We sell parts to hobby pilots who build and repair their own freestyle quadcopters, flown by a live camera picture.
We need a bare frame kit for 5 inch propellers. The customer adds motors, boards, camera and battery.

1. Volume is 3,000 kits a year. The packed kit should cost us no more than 28 euros.
2. Motors stand 220 mm apart on the diagonal. The 127 mm propellers need at least 10 mm between neighbours and must clear the body.
3. Motors fasten with four M3 screws in a cross, on 16 or 19 mm circles. They are up to 28 mm across, with a shaft end up to 7 mm.
4. Each motor pulls 14 N. Its seat may rise at most 1 mm.
5. Payload is 0.62 kg, including a 0.25 kg battery.
6. The frame weighs at most 140 g and stands at most 42 mm high.
7. Boards up to 36 mm square, with M3 holes on a 30.5 mm square, fit at the middle and toward the tail. The middle stack is up to 18 mm tall, spacers included. Solder joints must not short to the frame.
8. The camera mounts 28 mm wide on M2 side screws: a pivot, and a lock screw 9.6 mm away, 135 to 145 degrees up and back from the lens axis. It is 26 mm high, reaches 6.5 mm ahead of the pivot and 11 mm behind, and has a 14 mm lens. Tilt must lock anywhere from 15 to 45 degrees. The camera must stay off the ground.
9. Battery and action camera are held by 16 mm straps. An antenna plug 11 mm across must pass at the tail.
10. No damage from 50 N upward at any outer corner, or 50 N sideways on the nose. Repairing one broken corner should replace at most 15% of the frame's mass.
11. Owners service it with at most three kinds of hand tool. Vibration must not loosen it.

---

**What the loads come to**

The finished craft weighs 0.62 + 0.129 = 0.749 kg. Four motors give 56 N, so everything aboard feels 75 m/s² and the battery presses on its deck with 0.25 × 75 = 19 N. The harder case is a landing on one corner, 50 N upward at the very end of an arm. The 140 g limit rules out simply making everything thick.

**Where four propellers leave room for a body**

A true X, with arms at 45 degrees, puts each motor 77.8 mm to the side. The propeller then reaches in to 77.8 − 63.5 = 14.3 mm from the centre line. A 28 mm camera between two 1.5 mm plates already needs 15.5 mm, and the standoffs that carry the top plate need 18 mm, so that layout fails.

I turn the arms to 51 degrees from the body's axis. Motors are now 171 mm apart across and 138.5 mm fore and aft. Neighbouring propellers clear by 11.5 mm, and the discs stop 22.0 mm from the centre line. At 52 degrees the fore-and-aft gap drops to 8.4 mm, below the 10 mm asked. A top plate 38 mm wide keeps 3.0 mm from the blade tips.

**Four loose arms or one cross**

A one-piece cross saves bolts. But it takes a blank of about 169 × 202 mm, or 34,000 mm², where four arms as rectangles of 126 × 26 mm take about 13,000 mm². At this cost aim the sheet matters, and one broken corner would scrap the whole cross. Separate arms win. Each weighs about 12 g, a tenth of the frame.

The outer bolt sits in a boss on one side of the arm, so left and right corners are mirror images. The arm is flat, so one pattern serves all four, with two turned over.

**Arm section and sheet**

From the edge of the main plate to the motor is 110 − 33 = 77 mm. A waist 10 mm wide and 5 mm thick has a section modulus of 41.7 mm³.

- Full thrust: 14 × 77 / 41.7 = 26 MPa.
- Corner landing: 50 × 93.8 / 41.7 = 113 MPa.
- Rise at the motor, in carbon laminate of 55 GPa: 14 × 77³ / (3 × 55,000 × 104) = 0.37 mm.

At 4 mm thick the rise doubles to 0.73 mm, which leaves little for the clamp. At 6 mm the arms gain about 9 g and use most of the mass margin. Glass-epoxy sheet at about 22 GPa would bend 0.9 mm. Aluminium would take the plates from about 90 g to about 160 g. So all plates are 3K twill carbon-epoxy, 0/90, with the arms cut along the fibres.

**Clamping the roots**

The arms lie between a 3 mm main plate above and a 1.5 mm brace below. Their roots are mitred so that all four reach the centre with 0.2 mm between them. Each has an inner M3 bolt 8.5 mm out and an outer one 28 mm out, on lobes that widen the main plate from 39 to 60 mm.

In the corner landing the arm levers on the plate's edge, and its root presses down with 50 × 93.8 / 24.5 = 191 N. The plate's edge takes 241 N. The bolts close that couple. If the inner one held the root's 191 N alone, its 5 mm² of thread would see 38 MPa.

The pack is 9.5 mm thick. An M3 × 14 screw passes a 4 mm lock nut and shows 0.5 mm, one pitch. A 2 mm brace would leave the screw flush with the nut, so 1.5 mm it is, the same sheet as the camera plates.

**Deck height and boards**

An 18 mm board stack needs more than 18 mm between decks. Stock 20 mm standoffs give a total of 37.7 mm over the screw heads. The 25 mm size would give 42.7 mm and miss the limit.

Carbon conducts, so the boards at both places stand on 6 mm nylon posts with nylon nuts. The posts also lift the middle board over the heads of the inner arm bolts. The stack screws pass through the arms in 4 mm holes, so an arm knocked askew does not pull on the boards. At the tail an M3 × 6 screw passes the 3 mm deck and enters its post by 3 mm; an M3 × 8 would reach the bottom of the 5 mm thread. Standoffs at x = −78.3, −26.2, 26.2 and 68.5 mm leave 41 mm for a rear board and 47 mm for a middle one.

**A 26 mm camera in a 20 mm bay**

The camera is taller than the bay. Raising the top plate breaks the height limit, so the main plate gets a window and the camera dips through it. The pivot is 5.15 mm above the deck.

Tilt stops at 8 degrees, where the lens meets the nose bar, and at 53 degrees, where it meets the notch in the top plate. The window's rails are 3.9 mm wide. If each stood alone as a 41 mm cantilever, 50 N on the nose would give 25 × 41 / 7.6 = 135 MPa.

The side plates measure 20.1 mm against 20 mm standoffs. With ±0.04 and ±0.05 mm there is always 0.01 to 0.19 mm of pinch, so the front deck screws hold them without brackets. A 28 mm cross standoff ties their legs below the deck.

**Top plate under the battery**

It is 2 mm thick. With 19 N mid-span between standoffs 52.4 mm apart, and 14 mm of width left beside window and strap slots, stress is 249 / 9.3 = 27 MPa. A hole and two edge pips mark the battery's middle.

**Cutting 3,000 sets**

Moulded carbon parts need tools for each shape. Drilling and routing from sheet needs only programs and fixtures, so every made piece is flat. Inside corners must suit a small cutter: square tabs get 1.6 mm round reliefs, and the foot slots in the main plate have round ends.

**Bought parts and wiring**

Bought parts are 18 M3 × 8, 12 M3 × 14 and four M3 × 6 button screws in steel, eight steel lock nuts, nine anodised aluminium standoffs, and eight nylon posts and nuts. Motor wires run along the arms. Both decks have cable-tie slots at the tail, and a 13 mm keyhole passes the antenna plug.

**Assembly and service**

1. Screw the eight standoffs and the four tail posts to the main plate, upside down in a jig.
2. On a second jig set lock nuts and stack screws, then the brace, arms and deck. Drive the arm screws from above.
3. Add the middle posts and all eight nylon nuts, drop in the side plates, and fit the cross standoff.
4. Lower the top plate over the tabs and screw it down.

The M3 × 8 screws get medium thread lock.

**Check against the brief**

- Volume and cost: not costed. Flat sheet, one arm pattern, shared 1.5 mm sheet and stock fasteners serve it, but the 28 euros stay open until the packed kit is priced.
- Propeller gap: met, 11.5 mm against 10. The 3.0 mm to the top plate is tight, and a bent plate could touch: how far a knock shifts it has to be worked out before release.
- Motor fit: met. Slots take both circles, and the bore is 8 mm for a 7 mm shaft end. A 28 mm motor stands 52 mm clear of the main plate.
- Seat rise: to be tested. The arm alone gives 0.37 mm; clamp and body add to it.
- Payload: the battery deck is at 27 MPa and the arms at 26 MPa against 600 MPa. Met.
- Mass 128.9 g of 140 and height 37.7 mm of 42: met.
- Boards: room met at both places, with 41 and 47 mm for 36 mm boards and 20 mm between decks, though a battery strap has to share the 2 mm left over an 18 mm stack and must be thinner than that. Insulation is met at both: a tail board lying on bare carbon could short the battery, so it has four nylon posts and nuts of its own and stands 6 mm clear of the deck.
- Camera tilt: met, 8 to 53 degrees against 15 to 45. The lock screw needs 150 to 190 degrees round the pivot, and its slot runs from 143 to 210. At about 40 degrees the deepest camera hangs 2.1 mm above the ground, level with the cross standoff, so rough ground can reach it. That stays open: either the frame gets feet, or the buyer agrees that flat ground is enough.
- Straps and antenna plug: met, with 20 mm battery slots and a 19 mm action-camera slot for 16 mm straps, and the 13 mm keyhole for an 11 mm plug. A tail board covers the keyhole, so the plug goes through first.
- Knocks: met by calculation, 113 MPa in the arm, about 135 MPa in the nose rails, and 50 × 79.8 / 55.5 = 72 MPa across the middle of the main plate, taken alone, all against 600 MPa. An arm breaks near 270 N.
- Repair share: met, about 10% against 15%. The price is access: top plate and boards come off first, because the inner bolts lie under them.
- Tools: to be tested. A 2 mm key, a 5.5 mm spanner and a driver for the camera's M2 screws should do, but a round standoff may turn with its thread-locked screw and need pliers, a fourth tool. If so, hexagon standoffs to suit the spanner must replace the round ones.
- Loosening: to be tested. One pitch beyond the lock nut is short, and the nylon stack nuts have no lock, nor have the screws in the middle and tail posts. These need a lock that nylon can bear, still to be chosen. An arm with its motor rings near 160 Hz, which the propeller passes at about 9,600 rpm.

design.py (build123d, millimetres) builds the pieces and their assembly, and ends with product, the parts list, where each made piece names the folder of its shop programs. Its other words: bodies: what moves as one, the first standing still; joints: a tree, each at 0 in the pose drawn; order: each copy with the way it comes from, and how far; show: about six seconds of the product at work; comes_out: pulls right out; part_of: the larger machine; carries: the load of its use; yearly: how many are made in a year; spec: the ratings, loads, sizes and flows of such a product; tools: tool points with their payload; tolerances: datums, sizes and fits that matter, by piece.

FILE: design.py
"""5 inch FPV quadcopter frame, 220 mm: the bare kit, nose toward +x, standing on its arm bolts."""

from math import acos, atan2, cos, hypot, radians, sin, sqrt, tan

from build123d import *


# Sheet: every plate is ordered and cut in carbon, 55 GPa and 600 MPa in bending along the fibres. No other sheet will do at these sections.
# An arm sees 26 MPa and bends 0.4 mm at full thrust, sees 113 MPa under a 50 N knock at its tip, and rings near 160 Hz with its motor.
CARBON = "matt 3K twill carbon-fibre epoxy laminate, 0/90"
SHOP_GRADE = "phenolic laminate"
ARM_T = 5
MAIN_T = 3
TOP_T = 2
BRACE_T = 1.5
SIDE_T = 1.5  # the same sheet as the brace

# Fasteners: ISO 7380 button screws, ISO 10511 lock nuts, nylon posts and nuts, all M3 x 0.5
THREAD = 3
PITCH = 0.5
SCREW_HOLE = 3.2
SHORT_SCREW = 8
TAIL_SCREW = 6  # passes the main plate alone and enters a tail post by 3; the short screw would reach the bottom of its thread
LONG_SCREW = 14  # the kit has twelve: eight end one pitch beyond their lock nuts, four pass through the same pack into the stack posts
HEAD_D, HEAD_H, HEAD_RIM, HEAD_FLAT = 5.7, 1.65, 0.25, 2.6
SOCKET_AF, SOCKET_DEPTH = 2, 1.1
NUT_AF, NUT_H = 5.5, 2.4
LOCK_NUT_H, LOCK_COLLAR_D, LOCK_COLLAR_R = 4, 5.2, 0.7
POST_H, POST_STUD = 6, 6
POST_THREAD = 5  # the post is ordered with this depth, as the stack screw enters 4.5

# Standoffs: stock round M3 female-female ones, black anodised
STANDOFF_D = 5
STANDOFF_L = 20
STANDOFF_BAND = 0.05  # plus or minus on the length, as ordered
STANDOFF_THREAD = 8  # from each end
STANDOFF_EDGE = 0.2
STANDOFF_X = (-78.3, -26.2, 26.2, 68.5)
STANDOFF_Y = 15.5
BAY_W = 28  # the cross standoff's length: the standard 28 mm mounting width of full-size FPV cameras

# Levels above the floor
MAIN_TOP = LONG_SCREW
MAIN_Z = MAIN_TOP - MAIN_T
ARM_Z = MAIN_Z - ARM_T
BRACE_Z = ARM_Z - BRACE_T
TOP_Z = MAIN_TOP + STANDOFF_L

# Arm: u runs along it from the frame's centre, v across it toward the outer bolt
DIAGONAL = 220
MOTOR_U = DIAGONAL / 2
ARM_ANGLE = 51  # from the body's axis
ARM_W = 10
INNER_BOLT = (8.5, 0)
OUTER_BOLT = (28, 5.3)
BOSS_R, BOSS_BLEND = 4, 5
STACK_CLEARANCE = 4  # the arm's hole round the stack screw: an arm that is knocked askew on its bolts doesn't touch it
ROOT_V = -8  # the root is wider on the side of that hole
ROOT_TAPER = (24, 33)
ROOT_BLEND = 10
ROOT_GAP = 0.2  # between the mitres of neighbouring arms
ROOT_TIP_R = 2
PAD = [  # half of the motor pad from the motor's axis, as (u, v, corner radius): flare, flank, ear, notch, bumper
    (-20.5, ARM_W / 2, 25), (-7, 10.5, 8), (2.5, 10.5, 3), (6, 13, 1.5), (9.8, 11.5, 8), (13, 8.8, 1.5), (12.6, 5.8, 2), (16.2, 4.1, 1.5)]
PAD_TIP = (17, 0, 10)
MOTOR_PCD = (16, 19)  # standard M3 cross of 22xx and 23xx outrunners: each slot takes both spacings
MOTOR_SLOT_R = sum(MOTOR_PCD) / 4
MOTOR_SLOT_ANGLE = 45  # from the arm's axis
MOTOR_BORE = 8  # clears the motor's shaft end and circlip

# Both decks
DECK_END = 4  # beyond the end standoffs
TAIL_X = STANDOFF_X[0] - DECK_END
MARK_D = 2
WINDOW_R = 1.5
TIE_L, TIE_W = 5, 2  # slots for cable ties
RELIEF_D = 1.6  # dog-bone reliefs at tabs and their slots
TAB_PLAY = 0.2  # of each tab and foot in its slot, until the top plate is screwed down: covers the sheet's thickness tolerance

# Main plate and brace
DECK_W, DECK_R = 39, 4
STACK = 30.5  # standard 30.5 x 30.5 M3 pattern of flight controllers, speed controllers and video transmitters
REAR_STACK_X = -49.2
NOSE_X = 73.5
NOSE_EAR_Y = 10
NOSE_HOLLOW = (70.5, 6)  # the front bar stands back between the ears
LOBE_R = 5
WAIST_R = 3
SHOULDER_R = 4
KEYHOLE_X, KEYHOLE_D = -58.2, 13
KEYWAY_END, KEYWAY_W, KEYWAY_R = -68, 6.5, 1
TAIL_WINDOW = (-42.5, 7, 18, WINDOW_R)  # centre, length, width, corner radius
MAIN_TIE = (-72.7, 5.6)
# The camera dips into an opening in the nose
CAMERA_WELL = (36.5, 63.5)  # from and to; it runs back past the tilt slot, so that a camera with a lock screw fits
CAMERA_WELL_R = 1
PLUG_BAY = (31.5, 14, 3)  # behind the well, for the camera's plug and lead: end, width, corner radius
BRACE_END_X = 15
BRACE_V = -7  # its edge along each arm lets the heads of the deck screws by
BRACE_R = 3

# Top plate
TOP_W, TOP_R = 38, 3.5  # level with the propellers, 3 mm from the tips of 5 inch blades
TOP_NOSE_X = STANDOFF_X[-1] + DECK_END
BALANCE_X = -8  # the battery's middle, marked by a hole and a pip on each edge
PIP_R, PIP_H = 2, 1.2
BATTERY_WINDOW_PITCH = 30
TOP_WINDOWS = [  # centre, length, width, corner radius
    (-51.8, 12, 23, 3),
    (BALANCE_X - BATTERY_WINDOW_PITCH / 2, 16, 19, WINDOW_R),
    (BALANCE_X + BATTERY_WINDOW_PITCH / 2, 16, 19, WINDOW_R),
    (27, 3, 19, 1),
    (42, 9, 20, 2)]
STRAP_X, STRAP_Y, STRAP_L, STRAP_W = (-40.3, 0), 14.5, 20, 2.5
TOP_TIE = (-67.2, 6.3)
TAIL_NOTCH_X, TAIL_NOTCH_W = -72.3, 14
NOSE_NOTCH_X, NOSE_NOTCH_W = 51, 22.5
NOTCH_R = 5

# Camera side plate: x as in the frame, heights from its seats on the main plate
SIDE_X = (30, 65)
PINCH = 0.1  # the side plates are taller than the standoffs, so the four front screws clamp them between the decks
SIDE_H = STANDOFF_L + PINCH
SIDE_H_BAND = 0.04  # plus or minus; with the standoffs' band some pinch is always left
SIDE_Z = MAIN_TOP - PINCH / 2  # each deck gives by half of it
SIDE_Y = (BAY_W + SIDE_T) / 2
SIDE_R = 0.5
TAB_X, TAB_L = (35.6, 59), 5
FOOT_X = (TAB_X[0] - TAB_L / 2, 42.5)  # the tab in the main plate
STRAP_NOTCH_L, STRAP_NOTCH_H = 8, 3.4
END_NOTCH_DEPTH, END_NOTCH_MOUTH, END_NOTCH_FLOOR = 2.5, 9.5, 5.5
# A camera 26 high, reaching 6.5 ahead of its pivot and up to 11 behind, with a 14 mm lens, tilts from 8 to 53 degrees up.
PIVOT = (48.8, 5.2)
CAMERA_HOLE = 2.2  # ISO 273 clearance for the standard M2 side screws of FPV cameras; pivot and tilt slot both have this size
TILT_R, TILT_SPAN = 9.6, (143, 210)  # curved slot round the pivot, for the lock screw in the camera's upper rear corner
LEG_END, LEG_R = (59.6, -9.2), 3
LEG_NECK = (62, -4)  # from here the leg's front edge swells to its shoulder in the main plate, a lead-in


def on_frame(u, v):
    """A point of the front left arm, in the frame's x and y."""
    a = radians(ARM_ANGLE)
    return u * cos(a) - v * sin(a), u * sin(a) + v * cos(a)


def on_arm(x, y):
    """A point of the frame, in the front left arm's u and v."""
    a = radians(ARM_ANGLE)
    return x * cos(a) + y * sin(a), y * cos(a) - x * sin(a)


def four(x, y):
    return [(x, y), (-x, y), (-x, -y), (x, -y)]


def pair(x, y):
    return [(x, y), (x, -y)]


def mirrored(half):
    """A closed list of corners from those on the +y side."""
    return half + [(x, -y, r) for x, y, r in reversed(half) if y]


def outline(corners):
    """A sketch through corners (x, y, radius), each rounded by its radius."""
    with BuildSketch() as sketch:
        Polygon(*[(x, y) for x, y, _ in corners], align=None)
        for x, y, r in corners:
            if r:
                fillet(sketch.vertices().sort_by_distance((x, y, 0))[0], r)
    return sketch.sketch


ARM_BOLTS = four(*on_frame(*INNER_BOLT)) + four(*on_frame(*OUTER_BOLT))
STACK_POSTS = four(STACK / 2, STACK / 2)
TAIL_POSTS = [(REAR_STACK_X + x, y) for x, y in STACK_POSTS]
STANDOFFS = [place for x in STANDOFF_X for place in pair(x, STANDOFF_Y)]

# The lobe over each outer bolt has one edge along the arm and one square to it.
SLOPE = tan(radians(ARM_ANGLE))
LOBE_U, LOBE_V = OUTER_BOLT[0] + LOBE_R, OUTER_BOLT[1] + LOBE_R
LOBE_X, LOBE_Y = on_frame(LOBE_U, LOBE_V)
LOBE = [(LOBE_X - (LOBE_Y - DECK_W / 2) / SLOPE, DECK_W / 2, WAIST_R), (LOBE_X, LOBE_Y, LOBE_R)]


def corner_gap(radius):
    """How far short of its slot's end a side plate stands, with half its play to go before its corner meets a slot corner of this radius."""
    return radius - sqrt(radius ** 2 - (radius - TAB_PLAY / 2) ** 2) + TAB_PLAY / 2


# The foot stops a side plate at the rear and the leg's shoulder at the front, both in plain round corners: no relief notches the deck's rails.
SLOT_W = SIDE_T + TAB_PLAY
FOOT_SLOT_X = FOOT_X[0] - corner_gap(SLOT_W / 2)
SHOULDER_X = CAMERA_WELL[1] - corner_gap(CAMERA_WELL_R)


def both_ends(quarter):
    """The corners of the +y side, tail to nose, from those of its front half."""
    return [(-x, y, r) for x, y, r in reversed(quarter)] + quarter


def make_arm():
    mitre = ROOT_GAP / 2
    apex_u, apex_v = on_arm(mitre, mitre)
    pad = [(MOTOR_U + u, v, r) for u, v, r in mirrored(PAD + [PAD_TIP])]
    corners = [
        (apex_u, apex_v, ROOT_TIP_R), (apex_u + (ARM_W / 2 - apex_v) * SLOPE, ARM_W / 2, ROOT_TIP_R), *pad,
        (ROOT_TAPER[1], -ARM_W / 2, ROOT_BLEND), (ROOT_TAPER[0], ROOT_V, ROOT_BLEND),
        (apex_u + (apex_v - ROOT_V) / SLOPE, ROOT_V, ROOT_TIP_R)]
    with BuildPart() as arm:
        with BuildSketch() as plan:
            add(outline(corners))
            with Locations(OUTER_BOLT):
                Circle(BOSS_R)
            fillet(plan.vertices().filter_by_position(Axis.Y, 0, ARM_W).sort_by_distance((*OUTER_BOLT, 0))[:2], BOSS_BLEND)
        extrude(amount=ARM_T)
        with BuildSketch():  # motor seat
            with Locations((MOTOR_U, 0)):
                Circle(MOTOR_BORE / 2)
                with PolarLocations(MOTOR_SLOT_R, 4, start_angle=MOTOR_SLOT_ANGLE):
                    SlotCenterToCenter((MOTOR_PCD[1] - MOTOR_PCD[0]) / 2, SCREW_HOLE)
        extrude(amount=ARM_T, mode=Mode.SUBTRACT)
        with Locations(INNER_BOLT, OUTER_BOLT):
            Hole(SCREW_HOLE / 2)
        with Locations(on_arm(*STACK_POSTS[0])):  # closed all round, as a notch to the edge would halve the root between its bolts
            Hole(STACK_CLEARANCE / 2)
    return arm.part


def make_main_plate():
    shoulder = (LOBE_X + (LOBE_Y - DECK_W / 2) * SLOPE, DECK_W / 2, SHOULDER_R)
    nose = [(NOSE_X, DECK_W / 2, DECK_R), (NOSE_X, NOSE_EAR_Y, DECK_R), (*NOSE_HOLLOW, DECK_R)]
    (rear, front), (bay_x, bay_w, bay_r), slot_end = CAMERA_WELL, PLUG_BAY, FOOT_SLOT_X + SLOT_W / 2
    well = mirrored([
        (bay_x, bay_w / 2, bay_r), (rear, bay_w / 2, WINDOW_R), (rear, SIDE_Y - SLOT_W / 2, SIDE_R),
        (slot_end, SIDE_Y - SLOT_W / 2, 0), (slot_end, SIDE_Y + SLOT_W / 2, 0), (front, SIDE_Y + SLOT_W / 2, CAMERA_WELL_R)])
    with BuildPart() as plate:
        with BuildSketch():
            add(outline(mirrored([(TAIL_X, DECK_W / 2, DECK_R), *both_ends(LOBE + [shoulder]), *nose])))
        extrude(amount=MAIN_T)
        with BuildSketch():  # camera well, with the plug bay and a round-ended slot for each side plate's foot
            add(outline(well))
            with Locations(*pair(slot_end, SIDE_Y)):
                Circle(SLOT_W / 2)
        extrude(amount=MAIN_T, mode=Mode.SUBTRACT)
        with BuildSketch():  # tail deck: keyhole for the antenna lead, window, tie slots
            with Locations((KEYHOLE_X, 0)):
                Circle(KEYHOLE_D / 2)
            with Locations(((KEYHOLE_X + KEYWAY_END) / 2, 0)):
                RectangleRounded(KEYHOLE_X - KEYWAY_END, KEYWAY_W, KEYWAY_R)
            with Locations((TAIL_WINDOW[0], 0)):
                RectangleRounded(*TAIL_WINDOW[1:])
            with Locations(*pair(*MAIN_TIE)):
                SlotOverall(TIE_L, TIE_W)
        extrude(amount=MAIN_T, mode=Mode.SUBTRACT)
        with Locations(*ARM_BOLTS, *STANDOFFS, *STACK_POSTS, *TAIL_POSTS):
            Hole(SCREW_HOLE / 2)
        Hole(MARK_D / 2)
    return plate.part


def make_brace():
    corner_x, corner_y = on_frame(LOBE_U, BRACE_V)
    hollow = (BRACE_END_X, corner_y - (corner_x - BRACE_END_X) * SLOPE, BRACE_R)  # the ends follow the arm roots
    with BuildPart() as brace:
        with BuildSketch():
            add(outline(mirrored(both_ends(LOBE + [(corner_x, corner_y, BRACE_R), hollow]))))
        extrude(amount=BRACE_T)
        with Locations(*ARM_BOLTS, *STACK_POSTS):
            Hole(SCREW_HOLE / 2)
    return brace.part


def make_top_plate():
    corners = mirrored([
        (TAIL_NOTCH_X, TAIL_NOTCH_W / 2, NOTCH_R), (TAIL_X, TAIL_NOTCH_W / 2, TOP_R), (TAIL_X, TOP_W / 2, TOP_R),
        (TOP_NOSE_X, TOP_W / 2, TOP_R), (TOP_NOSE_X, NOSE_NOTCH_W / 2, TOP_R), (NOSE_NOTCH_X, NOSE_NOTCH_W / 2, NOTCH_R)])
    tabs = [place for x in TAB_X for place in pair(x, SIDE_Y)]
    relief_pitch = TAB_L + TAB_PLAY - RELIEF_D
    with BuildPart() as plate:
        with BuildSketch() as plan:
            add(outline(corners))
            with Locations(*pair(BALANCE_X, TOP_W / 2 + PIP_H - PIP_R)):
                Circle(PIP_R)
            pips = plan.vertices().filter_by_position(Axis.X, BALANCE_X - PIP_R, BALANCE_X + PIP_R)
            fillet([v for v in pips if abs(abs(v.Y) - TOP_W / 2) < 0.01], PIP_R)
        extrude(amount=TOP_T)
        with BuildSketch():  # windows, battery strap slots, tie slots
            for x, length, width, r in TOP_WINDOWS:
                with Locations((x, 0)):
                    RectangleRounded(length, width, r)
            with Locations(*[place for x in STRAP_X for place in pair(x, STRAP_Y)]):
                SlotOverall(STRAP_L, STRAP_W)
            with Locations(*pair(*TOP_TIE)):
                SlotOverall(TIE_L, TIE_W)
        extrude(amount=TOP_T, mode=Mode.SUBTRACT)
        with BuildSketch():  # dog-bone slots for the side plates' tabs
            with Locations(*tabs):
                Rectangle(relief_pitch, SLOT_W)
                with GridLocations(relief_pitch, 0, 2, 1):
                    SlotCenterToCenter(SLOT_W, RELIEF_D, rotation=90)
        extrude(amount=TOP_T, mode=Mode.SUBTRACT)
        with Locations(*STANDOFFS):
            Hole(SCREW_HOLE / 2)
        with Locations((BALANCE_X, 0)):
            Hole(MARK_D / 2)
    return plate.part


def leg_tangent(x, y, side):
    """Where a straight edge from this point meets the round end of the leg."""
    dx, dy = x - LEG_END[0], y - LEG_END[1]
    a = atan2(dy, dx) + side * acos(LEG_R / hypot(dx, dy))
    return LEG_END[0] + LEG_R * cos(a), LEG_END[1] + LEG_R * sin(a)


def make_side_plate():
    rear, front = SIDE_X
    middle, tab_top, leg_rear = SIDE_H / 2, STANDOFF_L + TOP_T, FOOT_X[1] + RELIEF_D

    def end_notch(x, inward):
        floor = x + inward * END_NOTCH_DEPTH
        return [(x, middle + inward * END_NOTCH_MOUTH / 2, SIDE_R), (floor, middle + inward * END_NOTCH_FLOOR / 2, WINDOW_R),
                (floor, middle - inward * END_NOTCH_FLOOR / 2, WINDOW_R), (x, middle - inward * END_NOTCH_MOUTH / 2, SIDE_R)]

    def tab(x):
        return [(x + TAB_L / 2, SIDE_H, 0), (x + TAB_L / 2, tab_top, SIDE_R), (x - TAB_L / 2, tab_top, SIDE_R), (x - TAB_L / 2, SIDE_H, 0)]

    notch_rear, notch_front = (sum(TAB_X) - STRAP_NOTCH_L) / 2, (sum(TAB_X) + STRAP_NOTCH_L) / 2
    corners = [
        (rear, 0, 0), (FOOT_X[0], 0, 0), (FOOT_X[0], -MAIN_T, SIDE_R), (FOOT_X[1], -MAIN_T, SIDE_R), (FOOT_X[1], 0, 0),
        (leg_rear, 0, 0), (*leg_tangent(leg_rear, 0, 1), 0), (*leg_tangent(*LEG_NECK, -1), 0),
        (*LEG_NECK, WINDOW_R), (SHOULDER_X, -MAIN_T, SIDE_R), (SHOULDER_X, 0, 0), (front, 0, 0),
        *end_notch(front, -1), (front, SIDE_H, SIDE_R), *tab(TAB_X[1]),
        (notch_front, SIDE_H, SIDE_R), (notch_front, SIDE_H - STRAP_NOTCH_H, WINDOW_R),
        (notch_rear, SIDE_H - STRAP_NOTCH_H, WINDOW_R), (notch_rear, SIDE_H, SIDE_R),
        *tab(TAB_X[0]), (rear, SIDE_H, SIDE_R), *end_notch(rear, 1)]
    reliefs = [(x + side * (TAB_L + RELIEF_D) / 2, SIDE_H) for x in TAB_X for side in (-1, 1)]
    reliefs += [(FOOT_X[0] - RELIEF_D / 2, 0), (FOOT_X[1] + RELIEF_D / 2, 0), (SHOULDER_X, -RELIEF_D / 2)]
    with BuildPart() as plate:
        with BuildSketch():
            add(outline(corners))
            with Locations(LEG_END):
                Circle(LEG_R)
            with Locations(*reliefs):
                Circle(RELIEF_D / 2, mode=Mode.SUBTRACT)
        extrude(amount=SIDE_T)
        with BuildSketch():  # tilt slot round the camera's pivot
            with BuildLine(mode=Mode.PRIVATE):
                arc = CenterArc(PIVOT, TILT_R, TILT_SPAN[0], TILT_SPAN[1] - TILT_SPAN[0])
            SlotArc(arc, CAMERA_HOLE)
        extrude(amount=SIDE_T, mode=Mode.SUBTRACT)
        with Locations(PIVOT):
            Hole(CAMERA_HOLE / 2)
        with Locations(LEG_END):
            Hole(SCREW_HOLE / 2)
    return plate.part


def round_standoff(length):
    """A round standoff along z, with an M3 thread in each end."""
    with BuildPart() as standoff:
        with BuildSketch():
            Circle(STANDOFF_D / 2)
        extrude(amount=length)
        chamfer(standoff.edges().filter_by(GeomType.CIRCLE), STANDOFF_EDGE)
        with Locations(Plane.XY.offset(length), Plane.YX):
            Hole(THREAD / 2, STANDOFF_THREAD)
    return standoff.part


def make_standoff():
    return round_standoff(STANDOFF_L)


def make_cross_standoff():
    return round_standoff(BAY_W)


def button_screw(length):
    """ISO 7380: the head stands on z = 0, the shank points down."""
    with BuildPart() as screw:
        with BuildSketch(Plane.XZ):
            with BuildLine():
                Polyline((HEAD_FLAT / 2, HEAD_H), (0, HEAD_H), (0, -length), (THREAD / 2, -length), (THREAD / 2, 0), (HEAD_D / 2, 0), (HEAD_D / 2, HEAD_RIM))
                RadiusArc((HEAD_D / 2, HEAD_RIM), (HEAD_FLAT / 2, HEAD_H), -HEAD_D / 2)
            make_face()
        revolve(axis=Axis.Z)
        chamfer(screw.edges().filter_by(GeomType.CIRCLE).sort_by(Axis.Z)[0], 0.7 * PITCH)
        with BuildSketch(Plane.XY.offset(HEAD_H)):
            RegularPolygon(SOCKET_AF / 2, 6, major_radius=False)
        extrude(amount=-SOCKET_DEPTH, mode=Mode.SUBTRACT)
    return screw.part


def make_short_screw():
    return button_screw(SHORT_SCREW)


def make_long_screw():
    return button_screw(LONG_SCREW)


def make_tail_screw():
    return button_screw(TAIL_SCREW)


def hexagon(height):
    """A hexagon of nut size standing on z = 0, its corners chamfered at both ends."""
    with BuildPart() as body:
        with BuildSketch():
            Circle(0.6 * NUT_AF)
        extrude(amount=height)
        chamfer(body.edges().filter_by(GeomType.CIRCLE), 0.09 * NUT_AF)
        with BuildSketch():
            RegularPolygon(NUT_AF / 2, 6, major_radius=False)
        extrude(amount=height, mode=Mode.INTERSECT)
    return body.part


def make_lock_nut():
    with BuildPart() as nut:
        add(hexagon(NUT_H))
        with BuildSketch(Plane.XY.offset(NUT_H)):
            Circle(LOCK_COLLAR_D / 2)
        extrude(amount=LOCK_NUT_H - NUT_H)
        fillet(nut.edges().filter_by(GeomType.CIRCLE).sort_by(Axis.Z)[-1], LOCK_COLLAR_R)
        Hole(THREAD / 2)
    return nut.part


def make_stack_nut():
    with BuildPart() as nut:
        add(hexagon(NUT_H))
        Hole(THREAD / 2)
    return nut.part


def make_stack_post():
    with BuildPart() as post:
        add(hexagon(POST_H))
        with BuildSketch(Plane.XY.offset(POST_H)):
            Circle(THREAD / 2)
        extrude(amount=POST_STUD)
        chamfer(post.edges().filter_by(GeomType.CIRCLE).sort_by(Axis.Z)[-1], 0.7 * PITCH)
        with Locations(Plane.YX):
            Hole(THREAD / 2, POST_THREAD)
    return post.part


if __name__ == "__main__":
    arm, side_plate, standoff = make_arm(), make_side_plate(), make_standoff()
    short_screw, long_screw, tail_screw = make_short_screw(), make_long_screw(), make_tail_screw()
    lock_nut, stack_post, stack_nut = make_lock_nut(), make_stack_post(), make_stack_nut()
    over = Rot(180, 0, 0)
    tie_x, tie_z = LEG_END[0], SIDE_Z + LEG_END[1]
    assembly = Compound(children=[
        Pos(0, 0, MAIN_Z) * make_main_plate(),  # Main plate-1
        Pos(0, 0, BRACE_Z) * make_brace(),  # Brace-1
        Pos(0, 0, TOP_Z) * make_top_plate(),  # Top plate-1
        Pos(0, 0, ARM_Z) * Rot(0, 0, ARM_ANGLE) * arm,  # Arm-1
        Pos(0, 0, MAIN_Z) * Rot(0, 0, 180 - ARM_ANGLE) * over * arm,  # Arm-2
        Pos(0, 0, ARM_Z) * Rot(0, 0, 180 + ARM_ANGLE) * arm,  # Arm-3
        Pos(0, 0, MAIN_Z) * Rot(0, 0, -ARM_ANGLE) * over * arm,  # Arm-4
        *[Pos(0, y + SIDE_T / 2, SIDE_Z) * Rot(90, 0, 0) * side_plate for y in (SIDE_Y, -SIDE_Y)],  # Camera side plate
        *[Pos(x, y, MAIN_TOP) * standoff for x, y in STANDOFFS],  # Standoff
        Pos(tie_x, BAY_W / 2, tie_z) * Rot(90, 0, 0) * make_cross_standoff(),  # Cross standoff-1
        *[Pos(x, y, MAIN_TOP) * long_screw for x, y in ARM_BOLTS],  # Arm screw
        *[Pos(x, y, BRACE_Z) * over * lock_nut for x, y in ARM_BOLTS],  # Lock nut
        *[Pos(x, y, BRACE_Z) * over * long_screw for x, y in STACK_POSTS],  # Stack screw
        *[Pos(x, y, MAIN_Z) * over * tail_screw for x, y in TAIL_POSTS],  # Tail screw
        *[Pos(x, y, MAIN_TOP) * stack_post for x, y in STACK_POSTS + TAIL_POSTS],  # Stack post
        *[Pos(x, y, MAIN_TOP + POST_H) * Rot(0, 0, 30) * stack_nut for x, y in STACK_POSTS + TAIL_POSTS],  # Stack nut
        *[Pos(x, y, MAIN_Z) * over * short_screw for x, y in STANDOFFS],  # Deck screw, thread lock
        *[Pos(x, y, TOP_Z + TOP_T) * short_screw for x, y in STANDOFFS],  # Deck screw, thread lock
        *[Pos(tie_x, side * (BAY_W / 2 + SIDE_T), tie_z) * Rot(-90 * side, 0, 0) * short_screw for side in (1, -1)],  # Cross screw, thread lock
    ])


def copies(name, first, last):
    return [f"{name}-{n}" for n in range(first, last + 1)]


def thread(male, start, end):
    return {"male": male, "d": THREAD, "pitch": PITCH, "from": [0, 0, start], "to": [0, 0, end]}


def carbon(folder):
    return {"folder": folder, "material": SHOP_GRADE, "stock": CARBON, "finish": "#262626 plastic"}


def stock_standoff(length):
    return {"bought": f"round aluminium standoff M3 x {length}, female-female, outside {STANDOFF_D}, length within {STANDOFF_BAND}, black anodised",
            "material": "aluminium 6061-T6", "finish": "#161616 anodised aluminium",
            "threads": [thread(False, 0, STANDOFF_THREAD), thread(False, length, length - STANDOFF_THREAD)]}


UP, DOWN = [0, 0, 1], [0, 0, -1]
NUT_JOINTS = [f"{place} {corner} stack nut" for place in ("middle", "tail") for corner in ("front left", "rear left", "rear right", "front right")]
NUT_FLUSH = round(360 * (POST_STUD - NUT_H) / PITCH)  # degrees from the post's shoulder until the nut is level with the stud's end
NUT_OFF = round(360 * (POST_STUD / PITCH + 1))  # and until it is a turn past its thread
SIDE_MIDDLE = (sum(SIDE_X) / 2, SIDE_H / 2)
MOTOR_SEATS = [[x, y, MAIN_Z] for x, y in four(*on_frame(MOTOR_U, 0))]
THRUST = 14  # newtons from a 2207 motor with a 5 inch propeller at full throttle
FRAME_GRAMS = 128.9
PAYLOAD = 0.62
BATTERY_KG = 0.25
BATTERY = round(BATTERY_KG * 4 * THRUST / (PAYLOAD + FRAME_GRAMS / 1000))  # newtons of the pack on the top plate at full throttle
DECK_SCREW, CROSS_SCREW = "Deck screw, thread lock", "Cross screw, thread lock"  # medium strength, put on at assembly
SCREW_FINISH = "#3c3a38 nickel plate"  # glossy black nickel
SHORT = {"bought": f"ISO7380 M3x{SHORT_SCREW}", "material": "bolt steel 23MnB4", "finish": SCREW_FINISH}
LONG = {"bought": f"ISO7380 M3x{LONG_SCREW}", "material": "bolt steel 23MnB4", "finish": SCREW_FINISH}

product = {
    "name": "5 inch FPV quadcopter frame, 220 mm",
    "yearly": 3000,
    "pieces": {
        "Main plate": carbon("main_plate"),
        "Brace": carbon("brace"),
        "Top plate": carbon("top_plate"),
        "Arm": carbon("arm"),
        "Camera side plate": carbon("side_plate"),
        "Standoff": stock_standoff(STANDOFF_L),
        "Cross standoff": stock_standoff(BAY_W),
        "Arm screw": LONG,
        "Stack screw": LONG,
        "Tail screw": {"bought": f"ISO7380 M3x{TAIL_SCREW}", "material": "bolt steel 23MnB4", "finish": SCREW_FINISH},
        DECK_SCREW: SHORT,
        CROSS_SCREW: SHORT,
        "Lock nut": {"bought": "ISO10511 M3", "finish": "zinc steel"},
        "Stack post": {"bought": f"male-female hexagon standoff M3 x {POST_H} + {POST_STUD}, {NUT_AF} across flats, thread {POST_THREAD} deep, nylon",
                       "material": "PA6", "finish": "black plastic", "grams": 0.2,
                       "threads": [thread(False, 0, POST_THREAD), thread(True, POST_H, POST_H + POST_STUD)]},
        "Stack nut": {"bought": "hexagon nut M3, nylon", "material": "PA6", "finish": "black plastic", "grams": 0.05, "threads": [thread(False, 0, NUT_H)]},
    },
    # The only joints are the hand-turned nuts that clamp a board on the posts; the other screws also come out for service
    "bodies": {"frame": ["Main plate-1"], **{joint: [f"Stack nut-{n}"] for n, joint in enumerate(NUT_JOINTS, 1)}},
    "joints": [{"name": joint, "type": "screw", "on": "frame", "moves": joint, "at": [x, y, MAIN_TOP + POST_H], "axis": UP,
                "pitch": PITCH, "range": [0, NUT_OFF], "comes_out": True} for joint, (x, y) in zip(NUT_JOINTS, STACK_POSTS + TAIL_POSTS)],
    # The deck is built upside down, with its standoffs and tail posts standing in the collets of a jig. The centre is stacked from above on a second jig:
    # hexagon pockets hold the lock nuts, the stack screws stand head down on driver bits and locate the brace and the deck,
    # and a peg with a shoulder carries each arm by its motor bore. Nothing hangs loose before its screw is in.
    "order": [
        {"group": "deck", "steps": [
            {"put": copies("Standoff", 1, 8) + copies("Stack post", 5, 8)},
            {"put": ["Main plate-1"], "from": DOWN, "travel": 10},
            {"put": copies(DECK_SCREW, 1, 8) + copies("Tail screw", 1, 4), "from": DOWN, "travel": 12}]},
        {"put": copies("Lock nut", 1, 8) + copies("Stack screw", 1, 4)},
        {"put": ["Brace-1"], "from": UP, "travel": 20},
        *[{"put": [name], "from": UP, "travel": 15} for name in copies("Arm", 1, 4)],
        {"put": ["@deck"], "from": UP, "travel": 15},
        {"put": copies("Arm screw", 1, 8), "from": UP, "travel": 35},
        {"put": copies("Stack post", 1, 4), "from": UP, "travel": 25},
        {"put": copies("Stack nut", 1, 8), "from": UP, "travel": 20},
        {"put": copies("Camera side plate", 1, 2), "from": UP, "travel": 35},
        {"put": ["Cross standoff-1"], "from": DOWN, "travel": 10},
        {"put": [f"{CROSS_SCREW}-1"], "from": [0, 1, 0], "travel": 15},
        {"put": [f"{CROSS_SCREW}-2"], "from": [0, -1, 0], "travel": 15},
        {"put": ["Top plate-1"], "from": UP, "travel": 10},
        {"put": copies(DECK_SCREW, 9, 16), "from": UP, "travel": 12},
    ],
    "show": [{"move": {joint: NUT_FLUSH for joint in NUT_JOINTS}, "seconds": 2.5},
             {"move": {joint: 0 for joint in NUT_JOINTS[::2]}, "seconds": 1.8},
             {"move": {joint: 0 for joint in NUT_JOINTS[1::2]}, "seconds": 1.8}],
    "part_of": "5 inch FPV quadcopter",
    "tools": [{"on": "Top plate-1", "at": [BALANCE_X, 0, TOP_Z + TOP_T], "payload_kg": PAYLOAD}],
    "carries": [{"on": ["Top plate-1"], "newtons": BATTERY}],
    "tolerances": {"Camera side plate": {  # seats and top edge are finished in one lap
        "general": "ISO 2768-mK", "datums": [[SIDE_X[0] + 1, 0, SIDE_T / 2], [*SIDE_MIDDLE, 0], [FOOT_X[0], -MAIN_T / 2, SIDE_T / 2]],
        "features": [{"at": [SIDE_X[0] + 1, SIDE_H, SIDE_T / 2], "place": SIDE_H_BAND}]}},
    "spec": {"grams": FRAME_GRAMS,
             "mates": [["Main plate-1", f"holes {STACK}"], *[["Arm-1", f"PCD {d}"] for d in MOTOR_PCD]],
             "loads": [{"on": f"Arm-{n}", "newtons": THRUST, "way": UP, "at": seat} for n, seat in enumerate(MOTOR_SEATS, 1)]},
}
